**Kick-off: powered hand for below-elbow wearers**

Our customer is a regional limb-fitting service. It owns the hands that it issues and repairs them in its own clinics. It wants a myoelectric prosthetic hand with five digits, small size, right side, complete with its forearm socket. We plan 250 a year.

**Use**
- A three-finger pinch of at least 30 N and a key grip of at least 20 N. The hand closes in 1.5 s or less.
- The closed fingers carry 40 N, shared by four.
- Static loads: 32 N on a fingertip, 40 N on the thumb's pad, and a 500 N pull on the hand's frame along the forearm.
- Wearers knock their fingers on door frames. A knock on the back of a finger must not mean a repair.
- The wearer can set the hand's angle over at least half a turn, in steps of 20 degrees or less, and can take it off without tools.
- Splashes, sweat and dust are normal. Immersion is not.

**Limits**
- At most 180 mm from the wrist face to the longest fingertip. The palm is at most 85 mm wide and the wrist joint 60 mm across.
- At most 763 g for hand, socket and battery together.
- A 14-hour day with 600 grips on one charge, at 7.4 V to suit the clinics' chargers.
- It reads two skin electrodes that the clinics stock, each 27 x 18 x 9.5 mm. The socket is shaped to each wearer's limb.

**Repair and cost**
- A clinic technician must be able to change a finger or a motor with hand tools.
- This is a premium product, but the service will judge it by what repairs cost over the years.

**Our side**
- We are a small precision-mechanics shop. The budget covers up to ten small moulds and dies, none for anything as large as the palm.

**Design reasoning**

**What the brief asks of the mechanism**

For the finger drives, the hardest static case is 32 N on the longest finger, 30 mm past its middle joint. The grip forces and the closing time together set the motor. The 180 mm length decides where the motors can go.

**1. One motor per digit, folded beside its screw**

A motor in each finger's first link would leave the palm free. But the gearmotor is 38 mm long and that link only 29 mm. In line behind the screw it doesn't fit either. The screw and its bearings reach 65.5 mm behind the knuckle axis, and another 38 mm makes 103.5 mm, while the little finger's axis stands only 91 mm from the wrist face. So motor and screw lie in two layers, 10.4 mm apart, joined by 21 and 31 teeth of module 0.4. Each finger with its drive is one module in a milled bed of the chassis.

**2. A screw that pushes a crank**

- *Force.* The motor stalls at 5.7 mN m. Times 16 and 31/21, that is 135 mN m at the screw. A lossless 0.794 mm thread would give 1,065 N. I count on about a quarter after friction, 250 N.
- *Torque.* The crank is 7 mm long. Its effective lever is 5.5 mm open, 6.8 mm halfway and 5.0 mm fully closed. Halfway that gives 1.7 N m, of which I count on 1.6 N m after friction in the joints.
- *Speed.* 15,000 rpm / 16 x 21/31 x 0.794 mm gives 8.4 mm/s. The 9.9 mm stroke takes 1.18 s without load.
- *Holding.* The screw locks itself, so a held object costs no motor current and needs no brake.

The 32 N load gives 32 x (59 + 1.1 x 30) / 5.5 = 535 N on the drive link, and I size for 560 N. That is 57 MPa in the 2.5 mm hardened pins, in double shear, and 114 MPa in the screw's 2.5 mm neck. The bronze nut keeps at least 8.3 mm of full thread engaged. A thrust bearing on each side of the housing takes one direction.

**3. One rod bends the outer joint**

A tendon would pull one way only and need a return spring at the tip. A moulded glass-filled nylon rod from knuckle to distal link works both ways. It bends the outer joint 106 degrees over the knuckle's 90, at the start 1.1 times as fast. At 32 N it carries about 32 x 30 / 4.9 = 196 N with the finger open and 32 x 30 / 4.0 = 240 N fully closed. That presses its smaller eye against the 2 mm pin with at most 240 / (2.5 x 2) = 48 MPa.

**4. Fingers that fold when knocked**

A shear pin would protect the screw, but each knock would bring the hand to the clinic. Instead the drive pin sits in a 25 degree slot in the proximal link. A spring of stainless wire holds it at one end with 7.3 N x 4.8 mm = 35 N mm. A blow folds the finger and the spring brings it back.

**5. A powered thumb that is swung by hand**

Pinch and key grip need the thumb in two places. A sixth motor would do it, at 16 g plus its drive. The wearer's other hand does it for nothing, so the carrier swings 68 degrees between hard stops, held by two sprung balls. Four finger drives fill the palm, so the thumb's motor lies inside the thumb. The aluminium frame runs round it as a sleeve and carries the grip past it. The thumb's peak is 1.9 N m. A pleated gaiter closes the opening and unfolds instead of stretching.

**6. A wrist that comes off without tools**

A threaded collar would hold 500 N, but it takes several turns and a second grip. Twelve 4 mm balls hold it too, at 42 N each along the axis, in a hardened race. Four sprung balls click every 15 degrees over 340 degrees. Past the upper end of travel, a stop pin turns the lock cam 21 degrees and frees the hand. Pushing the hand home trips the cam and locks it. A coaxial connector carries power and signals at any angle.

**7. A double socket**

The inner socket follows the limb and holds electrodes and battery. The outer one carries the wrist. They meet at four brim screws and at a bulkhead about 85 mm further forward, so bending is taken over that span.

**Making it, at 250 a year**

- *Covers, surrounds, sockets, thumb shell, distal links:* sintered PA12. They need no tool, the sockets differ for each wearer, and the distal links come in three lengths.
- *Proximal links:* 1,000 a year justify a small wax die. They are cast in A356, then the pivots are reamed and the fold slot milled.
- *Knuckles, chassis, housings, wrist:* 7075-T6, milled or turned. Ball tracks and cam are hardened 420 stainless.
- *Coupling rods, pads, gaiter:* small moulds.
- *Bushes, nuts, drive links:* phosphor bronze, which runs well on stainless steel.
- *Bought:* gearmotors with encoders, bearings, dowels, coaxial connector, electrodes, battery, charge port, switch panel.

**Wiring**

Supply wires are AWG22, for at most 4.5 A. Each motor has one six-wire lead to the palm board, and the fingers hold no wires. The thumb's lead is clipped between its two axes and has slack under the gaiter.

**Assembly**

1. Build each drive, then each finger, and join them with the guide tube's screws.
2. Screw wrist plate and wrist to the chassis, then the four fingers, then the thumb on its bracket.
3. Fit the board and plug in the motors and the wrist's lead.
4. Fit the back cover and plug in its switch panel, snap in the gaiter's ring, close the palm cover with three screws.
5. Plug the socket's leads into the coaxial connector. Slide the hand, with the wrist's coupling on it, into the finished socket and fix the coupling with four screws.

For service, the palm cover comes off, the gaiter's ring is unsnapped and the back cover follows. Then two screws and a plug free a finger. To change its motor, the fitter undoes the guide tube's screws at the knuckle, runs the lead screw out of its nut, and takes off the pinion and two M1.6 screws.

**Check against the brief**

- Length: met, about 161 of 180 mm with the fingers open, their longest position.
- Palm width: met, 76 of 85 mm without the thumb and its gaiter. Wrist: met, 52.8 mm over the ring's raised blocks and 54.8 mm over the heads of the socket's screws, of 60 mm allowed.
- Mass: **missed**. The pieces add up to an estimated 870 g, about 14% over. Steel in the wrist and five full drives are the price of strength and of repair by module. The excess of 107 g is nearly twice the battery's weight, and I see no cheap way to lose it. Does the service accept 870 g, or should we work out what a lighter wrist and lighter sockets would cost?
- Closing: to be tested. Without load, a finger's full travel takes 1.18 s and the thumb's 1.13 s. At the running current, 0.28 A of 1.2 A at stall, the motors turn about 23% slower: 1.54 s and 1.47 s, against 1.5 s. An empty hand's fingers meet the palm after 75 degrees, in about 1.3 s. If a low battery takes that past the limit, the fingers need a faster gear pair.
- Pinch: to be tested. Half closed, a fingertip gives 1.6 N m / (49 + 1.1 x 29 mm) = 20 N, and two fingers press on a thumb that its screw locks.
- Key grip: to be tested, 1.9 N m / 74 mm = 26 N.
- Static loads and the 40 N carried: to be tested. The tightest place is the crank. With 32 N on the back of a fully folded finger, its 1.6 mm cheeks see an estimated 150 MPa, close to the yield of A356 in T6 and above it as cast. The model names no temper, so T6 must be specified and thicker cheeks worked out before release. The fingers are not meant for the frame's 500 N.
- Knocks: to be tested. The return spring's hooks are highly stressed when the finger is folded, at about 1,040 MPa, roughly half the wire's strength.
- Wrist angle: met, 340 degrees (at least 180) in steps of 15 (at most 20).
- Hold of the wrist: **missed**. The clicks hold only about 1.3 N m, so 40 N more than 32 mm off the forearm's axis turns the hand. At the upper end of travel, 40 N about 62 mm off could free it. Release also gets stiffer as the grease dries. No load may free the hand, so the lock cam needs a catch that holds it until the wearer presses it with the hand that twists. That adds a little weight, but the cam's spring can then be softer and the twist lighter, as far as the spring still locks the cam against dried grease. How the catch reaches the cam from outside, and how strong that spring must be, has still to be worked out. The catch doesn't stop the turning. Stiffer click springs would, but they make the angle harder to set and the hand harder to twist off: what hold does the service need?
- Removal without tools: to be tested. It needs no tool, but a twist of about 2.5 N m, which not every wearer may manage. The test needs the catch in place, because one hand must then press and twist at once.
- Battery: to be tested. 1,000 mAh, less 70 mAh at rest (5 mA x 14 h), leaves about 800 grips at 1.15 mAh.
- Supply and electrodes: met, a 7.4 V pack and two windows of 27.3 x 18.3 mm in the inner socket.
- Socket's shape: to be tested on each wearer, whose measured sections replace those drawn.
- Splashes and dust: to be tested. The finger joints have no seals and rely on bronze, stainless steel and grease. Their return springs lie in the open too, where phosphated wire would rust, so they are wound from stainless wire. At the same size it pulls 14% less, 7.3 N instead of 8.5 N, which is still about eight times what the finger's weight asks. The covers have no gasket, so the board needs a coating, which isn't specified yet.
- Repair with hand tools: met for the fingers and their motors. For the thumb's motor it is to be tested, because the gaiter must first be unsnapped and folded forward to reach the shell's screw.
- Tooling: met, with seven small moulds and one wax die of the ten allowed, none as large as the palm. Cost: not costed, nor are repairs. The wear life and price of the spare parts and the clinic's hours have to be worked out before release.

The model below still has the wrist without its catch. I won't release it until the catch is in, the crank's cheeks and the costs are worked out, and the service has answered on the mass and the wrist's hold.

design.py (build123d, millimetres) builds the pieces and their assembly, and ends with product, the parts list, where each made piece names the folder of its shop programs. Part 1 of 4:

FILE: design.py
"""Myoelectric right hand, small size, with a quick-disconnect wrist, on its below-elbow socket.

Hand frame: x from the wrist face to the fingertips, y out of the palm, z toward the thumb.
Digit frames: origin on the pivot, x along the digit, y the way it closes, z along the pivot.
"""
import functools
import math

from build123d import *


AXIS_HEIGHT = 50
BOND = 0.04  # play of a seat bonded with retaining compound; every fastening thread gets threadlocker
SINTERED_BOND = 0.3  # play of an epoxy joint in the sintered sockets and wrist ring
RUN = 0.04  # play of a running fit, taken off the shaft
HARD_RUN = 0.1  # the same in a piece that is hardened and not ground
LEAD_IN = 0.3
COARSE = {1.6: 0.35, 2: 0.4, 2.5: 0.45, 3: 0.5, 4: 0.7}  # ISO 261 pitches

# ---- fingers: fan angle, distance of the knuckle from the fan's centre, distal link
FAN_CENTRE, KNUCKLE_Y = (-199, 9), -7
FINGERS = {"index": (2.5, 296, "standard"), "middle": (-1, 295, "long"), "ring": (-4.5, 294, "standard"), "little": (-8, 292.5, "short")}
TIP_LENGTH = {"standard": 35, "long": 39.5, "short": 31.5}
PROXIMAL_LENGTH, OPEN_ANGLE, FINGER_TRAVEL = 29, 18, 90  # an empty hand's fingertips meet the palm after 75 degrees, and the drives home there
ANCHOR_RADIUS, ANCHOR_ANGLE = 8.5, 137  # the coupling rod's pin in the knuckle
HEEL_RADIUS, HEEL_ANGLE = 7.5, -160  # its pin in the distal link
CRANK_RADIUS, CRANK_ANGLE, FOLD_ANGLE = 7, -126, 25  # drive pin, and the slot that lets a blow fold the finger
CRANK_RIM, CRANK_HALF, CRANK_EDGE, FOLD_SLOT = 10.2, 3.1, 0.5, 2.56
CRANK_TAIL = (3, 14)  # radius of the cheek's end, and its degrees past the slot
MAIN_PIN, SMALL_PIN, LINK_PIN, SPRING_PIN, PIN_PLAY = 3, 2.5, 2, 1.5, 0.05
PIN_SEAT, SMALL_SEAT = LINK_PIN + PIN_PLAY, SMALL_PIN + PIN_PLAY
DOWELS = {"Heel pin": (LINK_PIN, 8), "Drive pin": (SMALL_PIN, 6), "Nut pin": (SMALL_PIN, 5), "Stop pin": (LINK_PIN, 8), "Spring pin": (SPRING_PIN, 6), "Catch pin": (LINK_PIN, 4)}
MAIN_HEAD, SMALL_HEAD = (5, 0.6), (3.6, 0.5)
MAIN_BUSH, SMALL_BUSH = 4.5, 4

KNUCKLE_BACK, KNUCKLE_NOSE, KNUCKLE_TOP, KNUCKLE_FOOT = -23.2, 3.4, -12, 10.5
KNUCKLE_HALF, CHEEK_HALF, SLOT_HALF = 6.2, 4.8, 3.3
HOOD_NOSE, HOOD_RADIUS, HOOD_SKIRT, SLOT_ROOF, SLOT_END, SLOT_CORNER, SLOT_FILLET = 4.2, 6, -3.2, -10.4, -12.4, 2.6, 1
FOOT_SCREWS = (-16.3, -21.2)

CHANNEL_HALF, CHANNEL_ROOF, REAR_FORK, FRONT_FORK = 1.5, -9.8, 5.05, 4.25
PROXIMAL_REAR, PROXIMAL_FRONT, PROXIMAL_BELLY = 4.4, 22, -1.8
PROXIMAL_ARCHES = [(-5, 6.8, -12.2), (5, 6.8, -11.8), (20, 6.2, -10.2), (33, 6.2, -9.4)]  # x, half width, back
SCOOP_AT, SCOOP_SIZE = (11.4, -8.5, 7.4), (8.4, 4.4)
DISTAL_HUB_HALF = 4
# x, back, pad side, half width, fullness of back and pad side, widest line
DISTAL_ROWS = [(-8, -9.8, 4.4, 5.8, 2.3, 4, -3.6), (2, -9.2, 4.4, 6, 2.3, 4, -3), (10, -8, 4, 5.8, 2.3, 3, -2), (18, -6.1, 4.4, 5.5, 2.4, 2.5, -1),
               (25, -3.8, 6, 5.5, 2.5, 2.4, 0.8), (29.5, -1.9, 5.9, 4.8, 2.4, 2.2, 1.8), (32, -0.4, 4.9, 3.3, 2.2, 2.1, 2.2), (33.2, 1.2, 3.4, 1.2, 2, 2, 2.3)]
PAD_SEAM = [(7, 9, 0), (10.5, -2.6, 3), (19, -2, 20), (30, 0.9, 5), (40, 0.9, 0), (40, 9, 0)]
AIR_POCKET = [(17, -0.5, 0.6), (22.5, 1.3, 1.2), (27.5, 2.3, 0.9)]
PAD_PROUD = 0.4

LINK_THICK, LINK_LENGTH, LINK_EYE, LINK_SLIT = 2.5, 12, 2.3, (1, 4.7)
ROD_THICK, ROD_HALF, ROD_HUB, ROD_HUB_HALF = 2.5, 1.7, 2.6, SLOT_HALF - 0.2
ROD_PAD = [(6.5, 0.5, 0.5), (21, 0.5, 0.4), (17.5, 4.8, 2), (6.5, 5.2, 2)]
ROD_PAD_HALF, ROD_PAD_SLITS, ROD_PAD_SLIT = 3.8, [(10.5, 2.7), (14, 2.7)], (0.6, 5, 40)  # width, length, slant
SPRING_ANCHOR = (17, -7.2)  # in the proximal link
EYE_THICK, EYE_PITCH, EYE_HOLES, EYE_WALL = 0.8, 2.55, (2.6, 0.9), 0.8  # the return spring's eye on the drive pin

# ---- digit drive: 10 mm coreless motor, 16:1 head, 21:31 spur pair, 6-32 UNC screw in a greased bronze nut
SCREW_Y, SCREW_D, SCREW_PITCH, SCREW_NECK, SCREW_DRILL = -6, 3.5, 0.794, 2.5, 2.7
MODULE, PINION_TEETH, WHEEL_TEETH, GEAR_WIDTH, BACKLASH = 0.4, 21, 31, 3, 0.04
GEAR_GAP, WHEEL_SEAT, WHEEL_THREAD, END_FLOAT = 0.5, 2.5, 2.8, 0.1
MOTOR_Y = SCREW_Y + MODULE * (PINION_TEETH + WHEEL_TEETH) / 2
MOTOR_D, MOTOR_LENGTH, MOTOR_SHAFT, SHAFT_LENGTH, LEAD_AT = 10, 38, 2, 7, 36
MOTOR_PILOT, MOTOR_SCREWS, MOTOR_THREAD = (4, 0.6), (3.5, -3.5), 3  # the face of a 10 mm gearhead: a pilot and two M1.6 holes
MOTOR_WALL, PILOT_SEAT, SHAFT_HOLE, MOTOR_SCREW_SEAT = 3.5, (MOTOR_PILOT[0] + BOND / 2, 0.7), 2.4, (3.2, 1.7)
SHAFT_FLAT, WHEEL_FLAT = 0.8, 1  # from the axis
PINION_HUB, PINION_SCREW = (7, 3.4), (2, 3)  # diameter and length
FINGER_SHAFT = SHAFT_LENGTH + PINION_HUB[1]  # the fingers' motors have longer shafts than the thumb's
HOUSING_BACK, HOUSING_LENGTH, HOUSING_STEP = -65.5, 17.2, -0.75
HOUSING_FRONT = HOUSING_BACK + HOUSING_LENGTH
JOURNAL, RADIAL, THRUST, BEARING_WALL, BEARING_SHOULDER = 3, (7, 3), (8, 3.5), 1, 5.5  # a bearing 683 between two F3-8M
BEARING_SEAT, REAR_POCKET = RADIAL[0] + BOND / 2, THRUST[1] - GEAR_GAP
RADIAL_AT = REAR_POCKET + 0.2
THRUST_AT = RADIAL_AT + RADIAL[1] + BEARING_WALL
COLLAR_D, THREAD_RELIEF = 4.5, 2
SCREW_TIP, SCREW_THREAD = -23.4, 20
NUT_BORE, NUT_PLAY, NUT_NOSE, NUT_TAIL, NUT_FORK, NUT_THREAD = 6, 0.08, 2.6, 26, 2.7, 20
TUBE_COLLAR, TUBE_WAIST, SPIGOT, SPIGOT_SEAT = 10, 8, (9 - RUN, 5.5), (9, 5.7)
TUBE_SCREW, TUBE_SCREW_HEAD, TUBE_SCREW_HOLE, TUBE_SCREW_AT = (2.5, 3), 4.7, 2.6, 3.1

# ---- thumb
BRACKET_AT, BRACKET_TURN, SWING_HEIGHT, SWING_TILT, SWING_TRAVEL = (27, 14), 10, 10.5, 8, 68
THUMB_PIVOT, THUMB_OPEN, THUMB_TRAVEL, THUMB_ARM = (4, -15), 69, 70, 10
BARREL_ENDS, BARREL_RADIUS, STOP_FLAT, LUG_THICK, LUG_HALF, LUG_TOP = (-10, 14), 5.3, 5.5, 3.4, 5, 3.5
LUG_FOOT, WEDGE_ENDS, FLANGE_THICK, BRACKET_SCREWS = -3.2, (-14, 18.6), 3, [(-7.5, 9.3), (13, 9.3), (17.4, -8)]
TONGUE_HALF, FORK_INSIDE, FORK_OUTSIDE, FORK_ROOT, FORK_END = 4, 4.2, 6.8, -4.3, -30
BARREL_NUT, TRUNNION, SWING_BUSH_LENGTH = 7, 4, 4
THUMB_STROKE = THUMB_ARM * math.tan(math.radians(THUMB_TRAVEL / 2))  # to each side of the pivot
HEAD_ENDS, HEAD_HALF, HEAD_SIDES, HEAD_CORNER, SHELL_SCREW = (12, 22), 6.1, (-17, -1.9), 1.5, (15.5, -4.4)
THUMB_MOTOR_AT, MOTOR_SLEEVE, SLEEVE_END = 20.4, (10.3, 12), 50  # the frame runs on round the motor, and carries the grip past it
THUMB_NOSE_AT = THUMB_MOTOR_AT - MOTOR_WALL
FRAME_SCREW_AT = THUMB_MOTOR_AT - MOTOR_WALL / 2
WINDOW_END, FRAME_WALL, THRUST_PAD = -11.5, 1.4, (3.2, 0.8)
DETENTS_AT, DETENT_BALL, DETENT_HOLE, DETENT_BORE, DETENT_RADIUS = (11.6, 6.8), 4, (3.4, 1.4), 4.1, 6.5
DETENT_LEAD = 3  # the holes lie so many degrees past the stops, and the balls press the carrier against them
DETENT_SPRING = {"wire": 0.65, "outer": 3.9, "active_coils": 3.5, "free_length": 6.6, "fitted_length": 5.2}  # 21 N
MAGNET, MAGNET_AT, MAGNET_ANGLE, MAGNET_SEAT = (3, 6), 7, 62, 1.7  # its free pole stands clear of the steel, and over the Hall switch when the thumb is opposed
CLIP_AT, CLIP_SCREW, CLIP_WIDTH, CLIP_WALL, LEAD_BUNDLE = (2.5, -9.4), (7, -9.4), 3.6, 1, 1.9
THUMB_ROWS = [(13, -19.4, 0, 9.2, 3.2, 3.6, -10), (22, -20.2, 0.3, 9.2, 2.8, 3.2, -10), (35, -18.4, 0, 9.1, 2.3, 2.3, -10.4), (50, -17.8, -0.4, 9.1, 2.2, 2.4, -10.6),
              (59, -17.6, -0.4, 9.1, 2.2, 2.8, -10.2), (66, -14, -0.5, 8.4, 2.3, 3.2, -7.4), (71, -10.8, -1.4, 6.8, 2.3, 3, -6), (74, -7.4, -3.4, 3.5, 2.2, 2.4, -5.4)]
THUMB_SEAM = [(25.5, 6, 0), (26.5, -9.6, 7), (41, -9.2, 12), (53, -5, 14), (66, -7.6, 6), (80, -16, 0), (80, 6, 0)]
THUMB_PAD_THICK, THUMB_GROOVES, THUMB_GROOVE = 1.3, (55, 58, 61, 64, 67), (1.1, 0.5, -4.2)  # width, depth, y at its ends
THUMB_LOOPS, LOOPS_START = [(53, 6.2), (50, 3.4)], 29  # U-shaped grooves along the pad: x of the bend, half width
THUMB_NAIL = [(59, -17.9), (72, -9)]  # a flat on the back of the tip
THUMB_LEAD = (-11.4, 7.1)  # y, z of the motor lead's way through the shell
# The gaiter is a bellows that winds in and out round these hoops, each given by its wrist side, back side, finger side and palm side
GAITER_FOOT = [(12.5, 11.5, 14), (33, 3.5, 28.5), (53.5, 12.5, 11.5), (33, 20.5, -3)]
GAITER_ROOTS = [[(12.5, 15, 29), (37.5, 4, 34.5), (52.5, 15, 27.5), (30, 30, 4)],
                [(14.5, 18, 36), (41, -0.5, 39.5), (53.5, 14.5, 34), (29.5, 33.5, 10.5)],
                [(20.5, 19, 46), (33.5, 3.5, 43.5), (45.5, 16.5, 37.5), (30.5, 31.5, 33)]]
GAITER_CRESTS = [[(10, 14, 30.5), (42.5, -3.5, 37.5), (57.5, 13, 31), (28.5, 33.5, 4.5)],
                 [(10.5, 15, 37), (43, -5, 43), (52.5, 15.5, 37.5), (29.5, 37, 17.5)],
                 [(20.5, 16, 53), (35.5, 1.5, 47.5), (47.5, 19, 40.5), (30.5, 33, 43)]]
GAITER_WALL, FOLD_RADIUS = 0.8, 0.55  # inside each fold
GAITER_CUFF, CUFF_WALL, CUFF_STRETCH = (18, 23.5), 1.2, 0.1
CUFF_COLLAR, COLLAR_PROUD = (14, 16), 1  # on the thumb shell, behind the cuff
GAITER_OPENING = [[(14, 8.5, 14), (34.5, -6, 31), (55, 7.5, 14), (34.5, 22, -3)], [(8.5, 16.5, 27), (34, -4.5, 37), (59, 10.5, 31.5), (30, 32, 2)]]  # inside and outside the covers
# The gaiter's lip lies under the covers, moulded on a stiff ring; its outline is seen along the middle of the opening
LIP_CENTRE, LIP_TILT, LIP_THICK, LIP_RING, RING_LEDGE = (33, 4.6, 12.5), 40, GAITER_WALL, 1.4, 0.8
LIP_OUTLINE = [(-0.8, 0, 26.2), (16, -9.3, 13.5)]
LIP_RIBS, LIP_RIB = [(22, -4, 29.6), (34, -6, 31.1), (46, -3, 32)], (3, -13, 28)  # x, y and top of each rib's end; thickness, y of its root, z of its underside
LIP_BARB = [(-1, 30.4), (-4.2, 32.5), (-4.8, 32.5), (-4.8, 31.9), (-7, 31.8), (-10, 31.1)]  # y, z, on the middle rib
RING_SPLIT = (8, 15, 15, 23.2)  # y and z of the gap that the index motor's plug lies in

# ---- palm: x, back, palm, little finger's edge, thumb's edge, fullness of back and palm, widest line, lean of the section
PALM_ROWS = [(3, -24.8, 24.8, -24.8, 24.8, 2, 2, 0, 0), (6, -24.8, 25.1, -25.6, 26.4, 2.05, 2.05, 0, 0), (10, -24.4, 25.6, -28, 29.6, 2.25, 2.2, -0.5, 0),
             (16, -24, 26, -32.5, 33, 2.7, 2.3, -2, 0), (25, -23.8, 26, -35.6, 35, 3.2, 2.4, -3, 0), (42, -24, 26, -38, 36, 3.5, 2.3, -4, 1),
             (56, -24, 22.5, -39.5, 35.6, 3.6, 2.4, -5, 3), (66, -23.6, 18.5, -40, 34.4, 3.7, 3, -5.5, 4.8), (74, -22.8, 14.2, -40, 32.6, 3.7, 3.7, -6, 5.5),
             (78.5, -22, 12.4, -39.6, 31.2, 3.8, 4.3, -6, 5.5), (81.5, -20.6, 11.3, -39, 29.8, 3.9, 4.8, -6, 5.5), (83.6, -17, 10.2, -38, 28.4, 4, 5.5, -6, 5.5)]
COVER_WALL, SEAM_GAP, COVER_SEAM = 1.5, 0.1, [(-5, 1.5, 0), (14, 1.5, 10), (26, 8, 10), (95, 8, 0)]
WHEEL_ROOM = 0.6  # between the little finger's wheel and the back cover
BAND_CENTRE, BAND_RADIUS, BAND_SEAM, BAND_LAP, BAND_LIP = (-73, 8), 150, -3.5, 2, (-27, 18)
VALLEY_AT, VALLEY_SIZE = (287, -30), (16, 11.5)  # between the knuckles
PANEL_AT, PANEL_SIZE, PANEL_SEAT, PANEL_THICK, PANEL_TAIL = (45.5, -5), (47, 17), -23.4, 1.2, (25, -1.8)
PANEL_PLINTH = [(-22.2, 6.5), (-23.6, 3), (-24.6, 1.4)]  # y, width round the panel
PANEL_PROW, PROW_FLANK = [(62, -24.5, 9.6), (67, -24.4, 8.4), (72, -23.7, 5.4), (77.5, -22.5, 1.6)], (4, 1.6)  # x, y and half width of its top; width and drop of each flank

# ---- chassis and board
FLOOR_Y = KNUCKLE_Y + KNUCKLE_FOOT
PALM_Y, RIB_Y, POST_Y = FLOOR_Y + 3, -2.5, -10
CHASSIS_FRONT, CHANNEL_END, POST_END, POST_SIDES, NOTCH = -13.4, -73.6, 11, (9, 18), (18, 5)
CHASSIS_CORNER = 2.6
POST_SCREWS = [(y, z) for y in (-6.5, 2.5) for z in (-13.5, 13.5)]
LEAD_WINDOW = (6.5, 9)
COVER_POST, PALM_POST, COVER_POST_RADIUS, REAR_COVER_SCREW = 5.6, 6.4, 265.5, (15, -17.5)
SPACER, BOARD_THICK = 4, 1
BOARD_OUTLINE = [(21, -26.5, 1), (32, -30, 1), (55, -30, 1), (55, 25.5, 1), (46.5, 25.5, 1), (46.5, 3.2, 1), (21, 5.5, 1)]
BOARD_SCREWS = [(25, -22.5), (44, -25.1), (51, 12.3)]
BOARD_SOCKETS = {**{name: (51.7, z, 90) for name, z in zip(FINGERS, (19, 3, -11, -23.5))}, "thumb": (36.8, -6.4, 0), "wrist": (26.85, -2.5, 270), "panel": (24.4, -5, 90)}  # x, z, angle

# ---- wrist
WRIST_D, PLATE_THICK, PLATE_RIM, RIM_D, RIM_BORE, PILOT = 50, 3, 5.2, 46.2, 43.6, 0.5
PLATE_NOTCH, PLATE_NOTCH_ANGLE = 1.5, 95
FLANGE_D, FLANGE_BACK, PLUG_D, PLUG_END, PLUG_BORE, PLUG_FLOOR = 44, -3.5, 34, -20, 27.5, -13.8
FLANGE_RADIUS, FLANGE_ANGLES = 19.2, (30, 150, 210, 330)
CROWN_BORE, CROWN_SEAT, CROWN_THICK, CROWN_TEETH, CROWN_DEPTH, CROWN_RADIUS = 25.6, (31.2, 2), 3.2, 24, 0.6, 14.5
LOCK_BALLS, LOCK_BALL, LOCK_AT = 12, 4, -11
RACE_D, RACE_BACK, RACE_RADIUS, RACE_CENTRE = 36.6, -13.5, 2.1, (LOCK_AT - 0.05, 15.62)  # the balls bear on its flank at 35 degrees
CAGE_BORE, CAGE_FRONT, CAGE_HOLE = 32.9, -7.8, 3.9
CAM_LENGTH, CAM_WEB, CAM_TURN, CAM_DROP = 4, 1.5, 21, 1.5
CAM_NOSE, CAM_BOSS, CAM_FILLET, CAM_PLAY = 16.4, (4, 4.4), 1.6, 0.1
CAM_FLUTE, CAM_RAMP = 4.2, [(14.9, CAM_TURN), (15.8, 12)]  # width; radius and angle of each end
CATCH_RADIUS, CATCH_ANGLES, CATCH_SEAT, CATCH_HOLE = 10.1, (90, 270), 2.6, 2.5
CAM_WIRE, CAM_COIL, CAM_COILS, CAM_LEGS, CAM_SPRING_ANGLE = 2.2, 10.1, 3, (5.5, 17), 213  # the coils' mean radius; the legs in cam and plug
CAM_WIND, CAM_SQUEEZE = 30, 3.6  # as fitted, the cam spring is wound so many degrees tighter (0.64 N m) and pressed so much shorter (35 N)
CAM_GROOVE, LEG_SLOT, LEG_DEPTH = 2.8, 2.5, 2.4
STOP_RADIUS, STOP_PIN_DEPTH, WRIST_TRAVEL = 11.4, 4.8, 340
COAX_D, COAX_THREAD, COAX_PIN, COAX_HOLE, COAX_BACK, COAX_FLANGE = 14, (12, 0.75), 8, 14.5, -36, 22
COUPLING_D, COUPLING_ENDS, COUPLING_FLOOR = 41, (-28.6, -4), -20.2
CLICK_MOUTH, CLICK_RISE = 3.7, 0.1  # a lip stops each click ball so far past its seat in the crown
SPRING_PLATE, PLATE_BORE, PLATE_SCREW_RADIUS, PLATE_SCREW_ANGLES = (38.6, 1.5), COAX_FLANGE + 0.6, 15.5, range(60, 360, 90)
SLEEVE_D, SLEEVE_BACK, SLEEVE_BORE, SLEEVE_GROOVES = 45, -39, 39, (-36.5, -32.5)
RING_D, RING_ENDS, RING_BLOCKS, RING_TILE, RING_KEY = 50, (-15, -0.6), 12, (11.6, 10.6, 0.6), (8, 4.4, 1.4)
SOCKET_SCREW_AT, SOCKET_SCREW_SEAT, SOCKET_SCREW_ANGLES = -22.6, 26, (85, 175, 265, 355)

# ---- socket: x, half width, underside, top
SOCKET_ROWS = [(-220, 43.5, -44, 43), (-185, 44.5, -46, 44), (-145, 46, -50, 45), (-100, 43, -47, 40.5), (-60, 34.5, -37, 33.5), (-32, 27.6, -27.6, 27.6), (-15, 25, -25, 25)]
SOCKET_WALL = 2
# Behind the outer socket, the inner one's wings close over the elbow's condyles and hang the arm on them. Rows as above, with their fullness
LINER_ROWS = [(-250, 36.5, -39, 39, 2.7), (-238, 33, -38, 38, 2.7), (-221, 40.2, -41.6, 40.6, 2), (-200, 41, -41.2, 40.2, 2), (-175, 34, -36.5, 35.5, 2), (-150, 32, -33.5, 32.5, 2),
              (-130, 26.5, -27.5, 26.5, 2), (-119, 18, -18, 18, 2), (-115, 8, -8, 8, 2)]
SKIN_ROWS = [(-251, 34.2, -36.5, 36.5, 2.7), (-238, 30.5, -35.5, 35.5, 2.7), (-221, 36.2, -39, 38, 2.05), (-200, 36.2, -38.7, 37.7, 2.1), (-175, 31.4, -34, 33, 2), (-150, 29.5, -31, 30, 2),
             (-130, 23.8, -24.8, 23.8, 2), (-120, 15, -15, 15, 2), (-117.5, 6, -6, 6, 2)]  # the limb's side; the wall swells over the inserts
BRIM = [(0, 60), (-172, 60), (-194, 18, 30), (-226, 18, 20), (-244, 26, 8), (-244, -10, 14), (-212, -18, 20), (-198, -60), (0, -60)]  # x, z: room for the elbow's crease and tip
BRIM_ROLL, ROLL_SUNK, BRIM_SETBACK = 3, 0.3, 3.6  # the brim rolls outward, away from the skin, over the outer socket's edge
BRIM_SCREWS_AT, BRIM_ANGLES, BRIM_SEAT, BRIM_BOSS = -208, (11, -11, 169, 191), 43.4, (8, 41.1)
INSERT_FACE, INSERT_DEPTH = 40.9, 3.4  # blind holes
NOSE_COLLAR, NOSE_WALL, NOSE_ENDS = 54, 2.5, (-135, -117)  # the inner socket's nose sits in a bulkhead of the outer one
BULKHEAD, BULKHEAD_HOLES, CABLE_NOTCH = (-124, -121.5), (36, 11, (35, 62, 90, 118, 145)), (33, 12)  # x; radius, size, angles each way; reach, width
ELECTRODE, ELECTRODE_AT, ELECTRODE_FACE = (27, 18, 9.5), -160, 29
BATTERY, BATTERY_AT, CRADLE_WALL, CRADLE_DEPTH, FOAM = (52, 30, 17), -112, 1.6, 30, 1
PORT, PORT_AT, PORT_SEAT = (24, 12, 14), -72, 41
PORT_TURN, PORT_PITCH = Rot(-45, 0, 0), 12
POWER_SOCKET, ZH_SOCKET = (3.7, 6.7, 6.1), (3.6, 6.2, 3.6)  # Nano-Fit 2 and JST ZH 3
SUPPLY_SOCKET, ELECTRODE_SOCKETS, ELECTRODE_FUSE = (0, -5.5), [(5, 3), (-5, 3)], ((0, 3), (1.6, 3.2, 1))  # the fuse is a 1206

ADD, CUT, KEEP = Mode.ADD, Mode.SUBTRACT, Mode.INTERSECT
X, Y, Z = Vector(1, 0, 0), Vector(0, 1, 0), Vector(0, 0, 1)
ACROSS_X, ACROSS_Y = Plane.YZ, Plane.XZ  # outlines in (y, z) and in (x, z)


def polar(radius, angle, about=(0, 0)):
    return about[0] + radius * math.cos(math.radians(angle)), about[1] + radius * math.sin(math.radians(angle))


def turned(point, angle):
    return polar(math.hypot(*point), math.degrees(math.atan2(point[1], point[0])) + angle)


def heading(a, b):
    return math.degrees(math.atan2(b[1] - a[1], b[0] - a[0]))


# ---- places that follow from the sizes
ANCHOR = polar(ANCHOR_RADIUS, ANCHOR_ANGLE)
MIDDLE_JOINT = polar(PROXIMAL_LENGTH, OPEN_ANGLE)
HEEL = polar(HEEL_RADIUS, HEEL_ANGLE)
ROD_END = polar(HEEL_RADIUS, HEEL_ANGLE + OPEN_ANGLE, MIDDLE_JOINT)
ROD_LENGTH = math.dist(ANCHOR, ROD_END)
CRANK = polar(CRANK_RADIUS, CRANK_ANGLE)
NUT_PIN, NUT_CLOSED = ((x - math.sqrt(LINK_LENGTH ** 2 - (y - SCREW_Y) ** 2), SCREW_Y) for x, y in (CRANK, turned(CRANK, FINGER_TRAVEL)))
NUT_STROKE = NUT_CLOSED[0] - NUT_PIN[0]
SPRING_END = turned(SPRING_ANCHOR, OPEN_ANGLE)
SPRING_HOOKS = EYE_PITCH + EYE_HOLES[1] / 2 + EYE_WALL, SPRING_PIN / 2 + 0.02  # from each pin's centre to the coils; the spring's lengths leave them out
RETURN_SPRING = {"wire": 0.55, "outer": 2.8, "active_coils": 27, "free_length": 15.5, "fitted_length": round(math.dist(CRANK, SPRING_END) - sum(SPRING_HOOKS), 2)}  # 7.3 N, folded 12 N
LEAD_X = HOUSING_BACK + MOTOR_WALL + LEAD_AT
FORK_ANGLE = -THUMB_OPEN - 90 + THUMB_TRAVEL / 2
FANS = [fan for fan, _, _ in FINGERS.values()]
COVER_SCREWS = [polar(COVER_POST_RADIUS, (a + b) / 2, FAN_CENTRE) for a, b in (FANS[:2], FANS[2:])] + [REAR_COVER_SCREW]

HAND = Pos(0, 0, AXIS_HEIGHT)
ALONG_X, AGAINST_X, ALONG_Y, OVER = Rot(0, 90, 0), Rot(0, -90, 0), Rot(-90, 0, 0), Rot(180, 0, 0)
ON_CHASSIS = Pos(BRACKET_AT[0], PALM_Y, BRACKET_AT[1]) * ALONG_Y * Rot(0, 0, BRACKET_TURN)
ON_BRACKET = Pos(0, 0, SWING_HEIGHT) * Rot(0, -SWING_TILT, 0)
ON_CARRIER = Pos(*THUMB_PIVOT) * Rot(0, 0, -THUMB_OPEN)


def spot(frame, x=0, y=0, z=0):
    return (frame * Pos(x, y, z)).position


def way(frame, x=0, y=0, z=0):
    return (spot(frame, x, y, z) - spot(frame)).normalized()


DETENT_CENTRES = [spot(ON_BRACKET, x, 0, -DETENT_RADIUS) for x in DETENTS_AT]
DETENT_DEPTH = DETENT_BALL / 2 + DETENT_SPRING["fitted_length"]  # from a ball's centre to its spring's seat


# ---------------------------------------------------------------- sketches and features

def wrapped(circles):
    """The outline round circles (x, y, r), anticlockwise; r = 0 is a corner and r < 0 a hollow."""
    spans = []
    for (x0, y0, r0), (x1, y1, r1) in zip(circles, circles[1:] + circles[:1]):
        out = heading((x0, y0), (x1, y1)) - math.degrees(math.acos((r0 - r1) / math.hypot(x1 - x0, y1 - y0)))
        spans.append((polar(r0, out, (x0, y0)), polar(r1, out, (x1, y1)), out))
    with BuildSketch() as sketch:
        with BuildLine():
            for (x, y, r), before, span in zip(circles, spans[-1:] + spans, spans):
                if r:
                    sweep_angle = (span[2] - before[2]) % 360 - (360 if r < 0 else 0)
                    ThreePointArc(before[1], polar(r, before[2] + sweep_angle / 2, (x, y)), span[0])
                Line(span[0], span[1])
        make_face()
    return sketch.sketch


def cornered(corners):
    """A polygon of (x, y) or (x, y, corner radius)."""
    with BuildSketch() as sketch:
        with BuildLine():
            Polyline(*[c[:2] for c in corners], close=True)
        make_face()
        for x, y, radius in (c for c in corners if len(c) > 2 and c[2]):
            fillet(sketch.vertices().sort_by_distance((x, y, 0))[0], radius)
    return sketch.sketch


def oblong(x0, x1, y0, y1, radius=0):
    return cornered([(x0, y0, radius), (x1, y0, radius), (x1, y1, radius), (x0, y1, radius)])


def stadium(a, b, width):
    return wrapped([(*a, width / 2), (*b, width / 2)])


def disc(centre, diameter):
    with BuildSketch() as sketch:
        with Locations(centre):
            Circle(diameter / 2)
    return sketch.sketch


def keyed_bore(shaft, flat):
    """Fits a shaft with one flat."""
    return disc((0, 0), shaft + BOND) - oblong(flat + BOND / 2, shaft, -shaft, shaft)


def arc_slot(radius, start, sweep_angle, width):
    with BuildSketch() as sketch:
        with BuildLine(mode=Mode.PRIVATE):
            path = CenterArc((0, 0), radius, start, sweep_angle)
        SlotArc(path, width)
    return sketch.sketch


def prism(sketch, start, end, mode=ADD, plane=Plane.XY):
    """Extrudes the sketch between two coordinates of the axis square to its plane."""
    axis = Vector(*map(abs, plane.z_dir))
    return extrude(Pos(axis * start) * (plane * sketch), amount=end - start, dir=axis, mode=mode)


def both_sides(sketch, inner, outer, mode=ADD):
    prism(sketch, inner, outer, mode)
    prism(sketch, -outer, -inner, mode)


def spun(profile, axis=Axis.Z, mode=ADD):
    """Revolves a closed profile of (diameter, place along the axis)."""
    if axis == Axis.X:
        return revolve(cornered([(at, d / 2) for d, at in profile]), axis, mode=mode)
    return revolve(Plane.XZ * cornered([(d / 2, at) for d, at in profile]), axis, mode=mode)


def bore(at, along, diameter, depth, point=False, sink=0):
    """A hole from a place; point: it ends in the drill's cone; sink: the diameter of its 90 degree countersink."""
    mouth = [(sink / 2, 0), (diameter / 2, (sink - diameter) / 2)] if sink else [(diameter / 2, 0)]
    section = cornered([(0, 0), *mouth, (diameter / 2, depth), (0, depth + 0.3 * diameter * point)])
    revolve(Plane(at, z_dir=along).location * (Plane.XZ * section), Axis(at, along), mode=CUT)


def tapped(at, along, size, depth):
    """A blind tapped hole, drilled two pitches deeper."""
    bore(at, along, size, depth)
    bore(at, along, size - COARSE[size], depth + 2 * COARSE[size], point=True)


def scoop(centre, outward, half_length, radius):
    """An oval hollow that lies along x."""
    with BuildSketch(Plane(centre, x_dir=X, z_dir=X.cross(outward))) as section:
        Ellipse(half_length, radius)
        Rectangle(2 * half_length, radius, align=(Align.CENTER, Align.MIN), mode=KEEP)
    revolve(section.sketch, Axis(centre, X), mode=CUT)


def smooth(rows, steps, count):
    """Rows at even steps, on curves that pass through the given rows and never overshoot them."""
    rates = [[(v - u) / h for u, v in zip(a, b)] for a, b, h in zip(rows, rows[1:], steps)]
    slopes = [rates[0], *([2 * p * q / (p + q) if p * q > 0 else 0 for p, q in zip(a, b)] for a, b in zip(rates, rates[1:])), rates[-1]]
    out = []
    for i in range(count):
        s, k = i * sum(steps) / (count - 1), 0
        while k < len(steps) - 1 and s > steps[k]:
            s, k = s - steps[k], k + 1
        t, h = s / steps[k], steps[k]
        out.append([(1 + 2 * t) * (1 - t) ** 2 * a + t * (1 - t) ** 2 * h * p + t * t * (3 - 2 * t) * b + t * t * (t - 1) * h * q
                    for a, b, p, q in zip(rows[k], rows[k + 1], slopes[k], slopes[k + 1])])
    return out


def girth(x, y0, y1, z0, z1, back, front, mid, lean=0, count=24):
    """Points round a section across x; its fullness toward y0 and y1 is 2 for an ellipse and 6 for nearly a rectangle."""
    points = []
    for k in range(count):
        c, s = polar(1, 360 * k / count)
        n, high = (front, y1 - mid) if c > 0 else (back, mid - y0)
        reach = (abs(c) ** n + abs(s) ** n) ** (-1 / n)
        z = (z0 + z1) / 2 + (z1 - z0) / 2 * reach * s
        points.append(Vector(x + z * math.tan(math.radians(lean)), mid + high * reach * c, z))
    return points


def closed_curve(points):
    return Wire([Edge.make_spline(points, periodic=True, parameters=list(range(len(points) + 1)))])


def lofted(rings):
    return Solid.make_loft([closed_curve(ring) for ring in rings])


def sculpted(rows, inset=0, ends=(0, 0), count=20, points=24):
    """A smooth solid along x through rows as for girth(); inset shrinks it by a wall, and ends moves its end faces."""
    laid = []
    for k, row in enumerate(rows):
        a, b = rows[max(k - 1, 0)], rows[min(k + 1, len(rows) - 1)]
        sides = [row[i] + inset * min(math.hypot(1, (b[i] - a[i]) / (b[0] - a[0])), 1.3) * (1 if i % 2 else -1) for i in range(1, 5)]
        laid.append([row[0] + ends[0] * (k == 0) + ends[1] * (k == len(rows) - 1), *sides, *row[5:]])
    steps = [math.hypot(b[0] - a[0], max(abs(v - u) for u, v in zip(a[1:5], b[1:5]))) for a, b in zip(laid, laid[1:])]
    return lofted([girth(*row, count=points) for row in smooth(laid, steps, count)])


def digit_rows(rows):
    return [(x, y0, y1, -half, half, *rest) for x, y0, y1, half, *rest in rows]


def limb_rows(rows):
    return [(x, -half, half, z0, z1, *2 * (fullness or [2]), 0) for x, half, z0, z1, *fullness in rows]


# ---------------------------------------------------------------- finger

def knuckle_side():
    return wrapped([(KNUCKLE_BACK, KNUCKLE_TOP, 0), (KNUCKLE_NOSE, KNUCKLE_TOP, 0), (0, 0, KNUCKLE_NOSE), (-1, 5.6, -2.1),
                    (-7.4, KNUCKLE_FOOT - 4, 4), (KNUCKLE_BACK, KNUCKLE_FOOT, 0)])


def knuckle_recess():
    """Room for the proximal link's ears."""
    return wrapped([(0, 0, 4.4), (10, -13.4, 0), (10, 16, 0), (-3.3, 16, 0)])


def knuckle_plan():
    return wrapped([(KNUCKLE_BACK, KNUCKLE_HALF, 0), (KNUCKLE_BACK, -KNUCKLE_HALF, 0), (HOOD_NOSE - KNUCKLE_HALF, 0, KNUCKLE_HALF)])


def knuckle_slot(end):
    return cornered([(end, -SLOT_HALF, SLOT_CORNER), (10, -SLOT_HALF), (10, SLOT_HALF), (end, SLOT_HALF, SLOT_CORNER)])


def tube_screw_seats(x):
    for side in (1, -1):
        bore((x, SCREW_Y, side * KNUCKLE_HALF), Z * -side, TUBE_SCREW_HOLE, TUBE_SCREW[1], sink=TUBE_SCREW_HEAD)


def make_knuckle():
    with BuildPart() as slot:
        prism(knuckle_slot(SLOT_END), SLOT_ROOF, KNUCKLE_FOOT, plane=ACROSS_Y)
        fillet(slot.edges().group_by(Axis.Y)[0], SLOT_FILLET)
    with BuildPart() as part:
        prism(knuckle_plan(), KNUCKLE_TOP, HOOD_SKIRT, plane=ACROSS_Y)
        fillet(part.edges().group_by(Axis.Y)[0].sort_by(Axis.X)[1:], HOOD_RADIUS)
        prism(oblong(KNUCKLE_BACK, KNUCKLE_NOSE, HOOD_SKIRT, KNUCKLE_FOOT) & knuckle_side(), -KNUCKLE_HALF, KNUCKLE_HALF)
        both_sides(knuckle_recess(), CHEEK_HALF, KNUCKLE_HALF + 1, CUT)
        add(slot.part, mode=CUT)
        prism(disc((0, 0), MAIN_BUSH) + disc(ANCHOR, SMALL_PIN), -KNUCKLE_HALF, KNUCKLE_HALF, CUT)
        rear = (KNUCKLE_BACK, SCREW_Y, 0)
        bore(rear, X, NUT_BORE, SLOT_END + SLOT_CORNER - KNUCKLE_BACK)  # guides the nut
        bore(rear, X, *SPIGOT_SEAT)
        tube_screw_seats(KNUCKLE_BACK + TUBE_SCREW_AT)
        for x in FOOT_SCREWS:
            tapped((x, KNUCKLE_FOOT, 0), -Y, 2, 6)
    return part.part


def proximal_side():
    rear = [(*turned((PROXIMAL_REAR, y), -OPEN_ANGLE), 0) for y in (-7.5, -14)]
    return wrapped([(0, 0, 3.9), *rear, (PROXIMAL_FRONT, -14, 0), (PROXIMAL_FRONT + 1, -6.4, -1), (PROXIMAL_LENGTH, 0, 3), (14, 14.8, -16)])


def crank_side():
    """The cheek that the drive link pushes on, under the knuckle's hood."""
    radius, past = CRANK_TAIL
    tail = polar(CRANK_RIM - radius + 0.02, CRANK_ANGLE - OPEN_ANGLE - FOLD_ANGLE - past)
    return wrapped([(*tail, radius), (0, 0, CRANK_RIM), (7, -8, 0), (7, -2.5, 0), (0, 0, 3.2)])


def crank():
    """The rated 32 N on the back of a folded finger puts 520 N on the slot's far end, and 150 MPa in the cheeks."""
    with BuildPart() as part:
        both_sides(crank_side(), CHANNEL_HALF, CRANK_HALF)
        profile = rod_profile(2 * CRANK_RIM + 0.1, -CRANK_HALF, CRANK_HALF, CRANK_EDGE)
        spun([(0, -CRANK_HALF), *profile, (0, CRANK_HALF)], mode=KEEP)
    return part.part


def fold_slot():
    return arc_slot(CRANK_RADIUS, CRANK_ANGLE - OPEN_ANGLE - FOLD_ANGLE, FOLD_ANGLE, FOLD_SLOT)


def proximal_casting():
    shoulder = -4.5
    with BuildPart() as part:
        for x, half, top in PROXIMAL_ARCHES:
            with BuildSketch(ACROSS_X.offset(x)):
                with BuildLine():
                    Polyline((shoulder, half), (6, half), (6, -half), (shoulder, -half))
                    Bezier((shoulder, -half), (top + (top - shoulder) / 3, -half), (top + (top - shoulder) / 3, half), (shoulder, half))
                make_face()
        loft(ruled=True)
        prism(proximal_side(), -8, 8, KEEP)
        wall = [turned((PROXIMAL_REAR, y), -OPEN_ANGLE) for y in (-14, -0.46)]
        prism(cornered([(-8, -14), wall[0], (wall[1][0], PROXIMAL_BELLY), (10, PROXIMAL_BELLY), (10, 7), (-8, 7)]), -REAR_FORK, REAR_FORK, CUT)
        prism(cornered([(9, PROXIMAL_BELLY), (18.8, PROXIMAL_BELLY, 0.8), (18.8, -7.4, 2), (34, -7.4), (34, 7), (9, 7)]), -FRONT_FORK, FRONT_FORK, CUT)
        add(crank())
        roof = [(-12, -11), (1, -11), (1, CHANNEL_ROOF), (7, CHANNEL_ROOF), (PROXIMAL_FRONT + 1, -8.2), (PROXIMAL_FRONT + 1, 7), (-12, 7)]
        prism(cornered(roof), -CHANNEL_HALF, CHANNEL_HALF, CUT)
        for side in (1, -1):
            scoop((*SCOOP_AT[:2], side * SCOOP_AT[2]), Z * side, *SCOOP_SIZE)
    return part.part


def make_proximal_link():
    with BuildPart() as part:
        add(proximal_casting())
        prism(disc((0, 0), MAIN_PIN) + disc((PROXIMAL_LENGTH, 0), SMALL_PIN) + fold_slot(), -8, 8, CUT)
        bore((*SPRING_ANCHOR, -KNUCKLE_HALF), Z, SPRING_PIN + PIN_PLAY, KNUCKLE_HALF + DOWELS["Spring pin"][1] / 2, point=True)
    return part.part


def stretched(rows, size):
    """Distal links differ only in the length between root and tip."""
    more = TIP_LENGTH[size] - DISTAL_ROWS[-1][0] - 2 * PAD_PROUD
    return [(x + more * min(max((x - 10) / 17, 0), 1), *rest) for x, *rest in rows]


def distal_link(size):
    with BuildPart() as part:
        add(sculpted(digit_rows(stretched(DISTAL_ROWS, size))))
        prism(cornered(stretched(PAD_SEAM, size)), -8, 8, CUT)
        prism(wrapped([(-12, -12, 0), (-6.4, -12, 0), (-6.4, -6.4, 0), (0, 0, 3.5), (3.3, 8, 0), (-12, 8, 0)]), -8, 8, CUT)
        hub = wrapped([(*HEEL, 2.4), (-5.5, -6.6, 0), (5.5, -4.5, 0), (5.5, 2.4, 0), (0, 0, 3.2)])
        prism(hub, -DISTAL_HUB_HALF, DISTAL_HUB_HALF)
        prism(cornered([(-12, -12), (-2.2, -12), (-2.2, -4.5), (2.6, -2.6), (2.6, 6), (-12, 6)]), -CHANNEL_HALF, CHANNEL_HALF, CUT)
        prism(disc((0, 0), SMALL_BUSH) + disc(HEEL, LINK_PIN + BOND), -8, 8, CUT)
    return part.part


def tip_pad(size):
    with BuildPart() as part:
        add(sculpted(digit_rows(stretched(DISTAL_ROWS, size)), -PAD_PROUD, (0, 2 * PAD_PROUD)))
        prism(cornered(stretched(PAD_SEAM, size)), -8, 8, KEEP)
        root, middle, end = stretched(AIR_POCKET, size)
        prism(wrapped([root, end, middle]), -8, 8, CUT)
    return part.part


def make_distal_link_standard():
    return distal_link("standard")


def make_distal_link_long():
    return distal_link("long")


def make_distal_link_short():
    return distal_link("short")


def make_tip_pad_standard():
    return tip_pad("standard")


def make_tip_pad_long():
    return tip_pad("long")


def make_tip_pad_short():
    return tip_pad("short")


def make_coupling_rod():
    with BuildPart() as part:
        side = oblong(0, ROD_LENGTH, -ROD_HALF, ROD_HALF) + disc((0, 0), 2 * ROD_HUB) + disc((ROD_LENGTH, 0), 2 * LINK_EYE)
        prism(side, -ROD_THICK / 2, ROD_THICK / 2)
        spun([(0, -ROD_HUB_HALF), (2 * ROD_HUB - 0.5, -ROD_HUB_HALF), (2 * ROD_HUB - 0.3, 0), (2 * ROD_HUB - 0.5, ROD_HUB_HALF), (0, ROD_HUB_HALF)])
        prism(disc((0, 0), SMALL_PIN + 0.1) + disc((ROD_LENGTH, 0), LINK_PIN + 0.1), -ROD_HUB_HALF, ROD_HUB_HALF, CUT)
    return part.part


def make_proximal_pad():
    with BuildPart() as part:
        prism(cornered(ROD_PAD), -ROD_PAD_HALF, ROD_PAD_HALF)
        prism(oblong(0, ROD_LENGTH, 0, ROD_HALF), -ROD_THICK / 2, ROD_THICK / 2, CUT)  # straddles the coupling rod
        for root in ROD_PAD_SLITS:
            prism(stadium(root, polar(*ROD_PAD_SLIT[1:], root), ROD_PAD_SLIT[0]), -ROD_PAD_HALF, ROD_PAD_HALF, CUT)
    return part.part


def make_drive_link():
    """The rated 32 N on a fingertip puts 560 N on this link and its two pins."""
    with BuildPart() as part:
        prism(stadium((0, 0), (LINK_LENGTH, 0), 2 * LINK_EYE), -LINK_THICK / 2, LINK_THICK / 2)
        prism(disc((0, 0), SMALL_SEAT) + disc((LINK_LENGTH, 0), SMALL_SEAT), -LINK_THICK, LINK_THICK, CUT)
        nose, (width, depth) = LINK_LENGTH + LINK_EYE, LINK_SLIT
        prism(oblong(nose - depth, nose + 1, -NUT_BORE, NUT_BORE), -width / 2, width / 2, CUT)  # for the return spring's eye
    return part.part


def rod_profile(diameter, start, end, edge=LEAD_IN):
    return [(diameter - 2 * edge, start), (diameter, start + edge), (diameter, end - edge), (diameter - 2 * edge, end)]


def round_piece(profile, hole=0, axis=Axis.Z):
    """A piece turned to a profile of (diameter, place), with a hole right through."""
    with BuildPart() as part:
        spun([(hole, profile[0][1]), *profile, (hole, profile[-1][1])], axis)
    return part.part


KNUCKLE_BUSH = rod_profile(MAIN_BUSH - BOND, 0, CHEEK_HALF - SLOT_HALF, 0.2)
MIDDLE_BUSH = rod_profile(SMALL_BUSH - BOND, 0, DISTAL_HUB_HALF - CHANNEL_HALF, 0.2)
THUMB_BUSH = rod_profile(MAIN_BUSH - BOND, 0, SWING_BUSH_LENGTH)
# diameter, half the length under the head, head, thread and its depth
PIVOT_PINS = {"knuckle": (MAIN_PIN, PROXIMAL_ARCHES[0][1], MAIN_HEAD, 2, 5),
              "middle": (SMALL_PIN, PROXIMAL_ARCHES[-1][1], SMALL_HEAD, 1.6, 4),
              "anchor": (SMALL_PIN, KNUCKLE_HALF, SMALL_HEAD, 1.6, 4)}


def make_knuckle_bush():
    return round_piece(KNUCKLE_BUSH, MAIN_PIN)


def make_middle_bush():
    return round_piece(MIDDLE_BUSH, SMALL_PIN)


def make_thumb_bush():
    return round_piece(THUMB_BUSH, MAIN_PIN)


def pin_profile(kind):
    diameter, half, (head, thick), _, _ = PIVOT_PINS[kind]
    shank = diameter - RUN
    return [(head, -half - thick), (head, -half), (shank, -half), (shank, half - 0.15), (shank - 0.3, half)]


def pivot_pin(kind):
    """A headed pin whose other end takes a screw."""
    _, half, _, thread, depth = PIVOT_PINS[kind]
    with BuildPart() as part:
        add(round_piece(pin_profile(kind)))
        tapped((0, 0, half), -Z, thread, depth)
    return part.part


def make_knuckle_pin():
    return pivot_pin("knuckle")


def make_middle_pin():
    return pivot_pin("middle")


def make_anchor_pin():
    return pivot_pin("anchor")


def spring_eye_outline():
    return wrapped([(x, 0, size / 2 + EYE_WALL) for x, size in zip((0, EYE_PITCH), EYE_HOLES)])


def make_spring_eye():
    """Turns on the drive pin, in the link's slit, and takes the return spring's hook."""
    with BuildPart() as part:
        prism(spring_eye_outline(), -EYE_THICK / 2, EYE_THICK / 2)
        for x, size in zip((0, EYE_PITCH), EYE_HOLES):
            bore((x, 0, -EYE_THICK / 2), Z, size, EYE_THICK)
    return part.part


def make_return_spring():
    """Hooked into the spring eye and over the spring pin. It holds the drive pin at the end of the fold slot with 35 N mm, eight times what the finger's weight asks,
    and stretches only when a blow folds the finger: 1040 MPa in the hooks."""
    return coil_spring(RETURN_SPRING)


# ---------------------------------------------------------------- finger drive

NUT = rod_profile(NUT_BORE - NUT_PLAY, -NUT_TAIL, NUT_NOSE)
NUT_SLOT = LINK_THICK + 0.2


def make_drive_nut():
    """Slides in the knuckle; the drive link in its fork keeps it from turning."""
    with BuildPart() as part:
        add(round_piece(NUT, axis=Axis.X))
        bore((-NUT_TAIL, 0, 0), X, SCREW_D, NUT_THREAD)
        bore((-NUT_TAIL, 0, 0), X, SCREW_DRILL, NUT_THREAD + 2 * SCREW_PITCH, point=True)
        prism(oblong(-NUT_FORK, NUT_NOSE, -NUT_BORE, NUT_BORE), -NUT_SLOT / 2, NUT_SLOT / 2, CUT)
        prism(disc((0, 0), SMALL_SEAT), -NUT_BORE, NUT_BORE, CUT)
    return part.part


def screw_profile(collar, tip, thread):
    """From the face of the thrust collar to the tip of the thread."""
    neck = tip - thread - THREAD_RELIEF
    return [(COLLAR_D, collar), (COLLAR_D, neck), (SCREW_NECK, neck), (SCREW_NECK, tip - thread), (SCREW_D, tip - thread), (SCREW_D, tip - 0.5), (SCREW_NECK, tip)]


GEAR_BACK = HOUSING_BACK - GEAR_GAP - END_FLOAT - GEAR_WIDTH
COLLAR_AT = HOUSING_BACK + THRUST_AT + THRUST[1]
FLAT_END, SCREW_BACK = GEAR_BACK + GEAR_WIDTH, GEAR_BACK - WHEEL_THREAD
LEAD_SCREW = [(WHEEL_SEAT - 0.6, SCREW_BACK), (WHEEL_SEAT, SCREW_BACK + LEAD_IN), (WHEEL_SEAT, FLAT_END), (JOURNAL, FLAT_END),
              (JOURNAL, COLLAR_AT), *screw_profile(COLLAR_AT, SCREW_TIP, SCREW_THREAD)]


def make_lead_screw():
    """Its collar bears on the front thrust bearing; the wheel, which a nut clamps to its shoulder, bears on the rear one."""
    with BuildPart() as part:
        add(round_piece(LEAD_SCREW, axis=Axis.X))
        prism(oblong(SCREW_BACK, FLAT_END, -WHEEL_SEAT, WHEEL_SEAT), -WHEEL_SEAT, -WHEEL_FLAT, CUT)
    return part.part


TUBE_HALF = (KNUCKLE_BACK - HOUSING_FRONT) / 2

TUBE_END = [(TUBE_WAIST, TUBE_HALF - 3), (TUBE_COLLAR, TUBE_HALF - 3), (TUBE_COLLAR, TUBE_HALF), (SPIGOT[0], TUBE_HALF), *rod_profile(SPIGOT[0], 0, TUBE_HALF + SPIGOT[1])[2:]]
GUIDE_TUBE = [(d, -at) for d, at in reversed(TUBE_END)] + TUBE_END
TUBE_SCREWS = [(Z * end * (TUBE_HALF + TUBE_SCREW_AT) + out * KNUCKLE_HALF, out) for end in (-1, 1) for out in (-X, X)]


def make_guide_tube():
    """Ties the drive housing to the knuckle, and keeps the grease on the screw. Two countersunk screws at each end clock it and carry the screw's thrust in shear.
    Its spigots are a greased slip fit, so that the drive comes off for a new motor or bearing."""
    with BuildPart() as part:
        add(round_piece(GUIDE_TUBE, NUT_BORE))
        for head, out in TUBE_SCREWS:
            bore(head, -out, TUBE_SCREW[0], KNUCKLE_HALF)
    return part.part


def housing_outline():
    return wrapped([(SCREW_Y, 0, KNUCKLE_HALF), *[(KNUCKLE_FOOT - 2, side * (KNUCKLE_HALF - 2), 2) for side in (-1, 1)]])


def motor_seat(back):
    """The holes for a gearhead's pilot, shaft and screws, from the back of the wall that it stands on."""
    bore(back, X, SHAFT_HOLE, MOTOR_WALL)
    bore(back + X * MOTOR_WALL, -X, *PILOT_SEAT)
    for z in MOTOR_SCREWS:
        bore(back + Z * z, X, 1.8, MOTOR_WALL)


def make_drive_housing():
    with BuildPart() as part:
        prism(housing_outline(), 0, HOUSING_LENGTH, plane=ACROSS_X)
        prism(oblong(MOTOR_WALL, HOUSING_LENGTH, HOUSING_STEP, KNUCKLE_FOOT + 1), -MOTOR_D, MOTOR_D, CUT)
        back, front = (0, SCREW_Y, 0), (HOUSING_LENGTH, SCREW_Y, 0)
        bore(front, -X, BEARING_SHOULDER, HOUSING_LENGTH)
        bore(front, -X, THRUST[0], HOUSING_LENGTH - THRUST_AT)
        bore(front, -X, *SPIGOT_SEAT)
        tube_screw_seats(HOUSING_LENGTH - TUBE_SCREW_AT)
        bore(back, X, BEARING_SEAT, RADIAL_AT + RADIAL[1])
        bore(back, X, THRUST[0], REAR_POCKET, sink=THRUST[0] + 2 * LEAD_IN)
        motor_seat(Y * MOTOR_Y)
        for z in MOTOR_SCREWS:
            bore((0, MOTOR_Y, z), X, *MOTOR_SCREW_SEAT)
    return part.part


def gear_outline(teeth):
    """Involute teeth, 20 degrees."""
    pitch = MODULE * teeth / 2
    base, root, tip = pitch * math.cos(math.radians(20)), pitch - 1.25 * MODULE, pitch + MODULE

    def unrolled(radius):
        angle = math.acos(min(base / radius, 1))
        return math.degrees(math.tan(angle) - angle)

    half = 90 / teeth - math.degrees(BACKLASH / 2 / pitch) + unrolled(pitch)
    with BuildSketch() as sketch:
        with BuildLine():
            for k in range(teeth):
                mid, step = 360 * k / teeth, 360 / teeth
                up, down = ([polar(r, mid + side * (half - unrolled(r))) for r in (root, base, pitch, tip)] for side in (-1, 1))
                for flank in (up, down):
                    Line(*flank[:2])
                    ThreePointArc(*flank[1:])
                Line(up[-1], down[-1])
                Line(down[0], polar(root, mid + step - half))
        make_face()
    return sketch.sketch


def make_motor_pinion():
    """The flat drives it and a set screw holds it; it comes off to bare the motor's screws."""
    hub, length = PINION_HUB
    with BuildPart() as part:
        extrude(gear_outline(PINION_TEETH), amount=GEAR_WIDTH, dir=Z)
        prism(disc((0, 0), hub), -length, 0)
        prism(keyed_bore(MOTOR_SHAFT, SHAFT_FLAT), -length, GEAR_WIDTH, CUT)
        bore((hub / 2, 0, -length / 2), -X, PINION_SCREW[0], hub)
    return part.part


def make_screw_wheel():
    with BuildPart() as part:
        extrude(gear_outline(WHEEL_TEETH), amount=GEAR_WIDTH, dir=Z)
        prism(keyed_bore(WHEEL_SEAT, WHEEL_FLAT), 0, GEAR_WIDTH, CUT)
    return part.part


# ---------------------------------------------------------------- thumb

LUG_GAP = (BARREL_ENDS[0] - 0.1, BARREL_ENDS[1] + 0.1)
LUG_FACES = (LUG_GAP[0] - LUG_THICK, LUG_GAP[1] + LUG_THICK)


def bracket_side():
    """A wedge with two lugs, which tilts the swing axis out of the palm."""
    upper = [(25, LUG_FOOT), (LUG_FACES[1], LUG_FOOT), (LUG_FACES[1], LUG_TOP), (LUG_GAP[1], LUG_TOP), (LUG_GAP[1], -STOP_FLAT),
             (LUG_GAP[0], -STOP_FLAT), (LUG_GAP[0], LUG_TOP), (LUG_FACES[0], LUG_TOP), (LUG_FACES[0], LUG_FOOT), (-25, LUG_FOOT), (-25, -20), (25, -20)]
    return cornered([(p.X, p.Z) for p in (spot(ON_BRACKET, x, 0, z) for x, z in upper)]) & oblong(*WEDGE_ENDS, 0, 20)


def bracket_plan():
    return cornered([(-14, -LUG_HALF), (12, -LUG_HALF, 2.6), (12, -11.2, 2), (20.6, -11.2, 2), (20.6, 12.5, 2), (-14, 12.5, 2)])


def make_thumb_bracket():
    with BuildPart() as part:
        prism(bracket_plan(), 0, FLANGE_THICK)
        prism(bracket_side(), -LUG_HALF, LUG_HALF, plane=ACROSS_Y)
        bore(spot(ON_BRACKET, 20), way(ON_BRACKET, -1), MAIN_PIN, 40)
        for x, y in BRACKET_SCREWS:
            bore((x, y, FLANGE_THICK), -Z, 2.2, FLANGE_THICK, sink=4.5)
        for centre in DETENT_CENTRES:
            bore((centre.X, 0, 0), Z, DETENT_BORE, 8)
    return part.part


PIVOT_PINS["swing"] = (MAIN_PIN, (BARREL_ENDS[1] - BARREL_ENDS[0]) / 2 + 0.1 + LUG_THICK, MAIN_HEAD, 2, 5)


def make_swing_pin():
    return pivot_pin("swing")


def carrier_end():
    """Seen along the swing axis: the fork, the barrel, and a flat for each hard stop."""
    heel = [(*turned((y, -STOP_FLAT), SWING_TRAVEL), 0) for y in (2, 4.6)]
    barrel = (0, 0, BARREL_RADIUS)
    gap = [(FORK_END, FORK_INSIDE, 0), *[(FORK_ROOT - 2.6, side * (FORK_INSIDE - 2.6), -2.6) for side in (1, -1)], (FORK_END, -FORK_INSIDE, 0)]
    return wrapped([(FORK_END, -FORK_OUTSIDE, 0), (-8.6, -FORK_OUTSIDE, 0), (-5.2, -STOP_FLAT - 3, -3), (-2, -STOP_FLAT, 0), barrel, *heel, barrel,
                    (-7.6, FORK_OUTSIDE, 0), (FORK_END, FORK_OUTSIDE, 0), *gap])


def carrier_side():
    """The cheeks: an eye for the thumb's pivot and a slot for the nut's trunnion."""
    prongs = [polar(side * 3.4, FORK_ANGLE + 90, polar(13, FORK_ANGLE, THUMB_PIVOT)) for side in (-1, 1)]
    return wrapped([(BARREL_ENDS[0], 9, 0), (BARREL_ENDS[0], -8, 0), *[(*p, 1.2) for p in prongs], (*THUMB_PIVOT, 4.6), (BARREL_ENDS[1], -6, 0), (BARREL_ENDS[1], 9, 0)])


def trunnion_slot():
    return stadium(polar(THUMB_ARM - 0.3, FORK_ANGLE, THUMB_PIVOT), polar(18, FORK_ANGLE, THUMB_PIVOT), TRUNNION)


def barrel_spot(x, angle, above=0):
    """A place on the carrier's barrel, and the way into it."""
    out = Vector(0, *polar(1, angle))
    return X * x + out * (BARREL_RADIUS + above), -out


DETENT_HOLES = [barrel_spot(x, angle - 90, 0.5) for x in DETENTS_AT for angle in (-DETENT_LEAD, SWING_TRAVEL + DETENT_LEAD)]


def make_thumb_carrier():
    with BuildPart() as part:
        prism(carrier_end(), *BARREL_ENDS, plane=ACROSS_X)
        prism(carrier_side() - trunnion_slot(), -10, 10, KEEP)
        bore((BARREL_ENDS[0], 0, 0), X, MAIN_BUSH, BARREL_ENDS[1] - BARREL_ENDS[0])
        prism(disc(THUMB_PIVOT, MAIN_PIN), -FORK_OUTSIDE, FORK_OUTSIDE, CUT)
        bore((*CLIP_SCREW, FORK_OUTSIDE), -Z, 1.6, 4)
        for place in DETENT_HOLES:
            bore(*place, *DETENT_HOLE, point=True)
        bore(*barrel_spot(MAGNET_AT, MAGNET_ANGLE), MAGNET[0] + 0.1, MAGNET_SEAT, point=True)
    return part.part
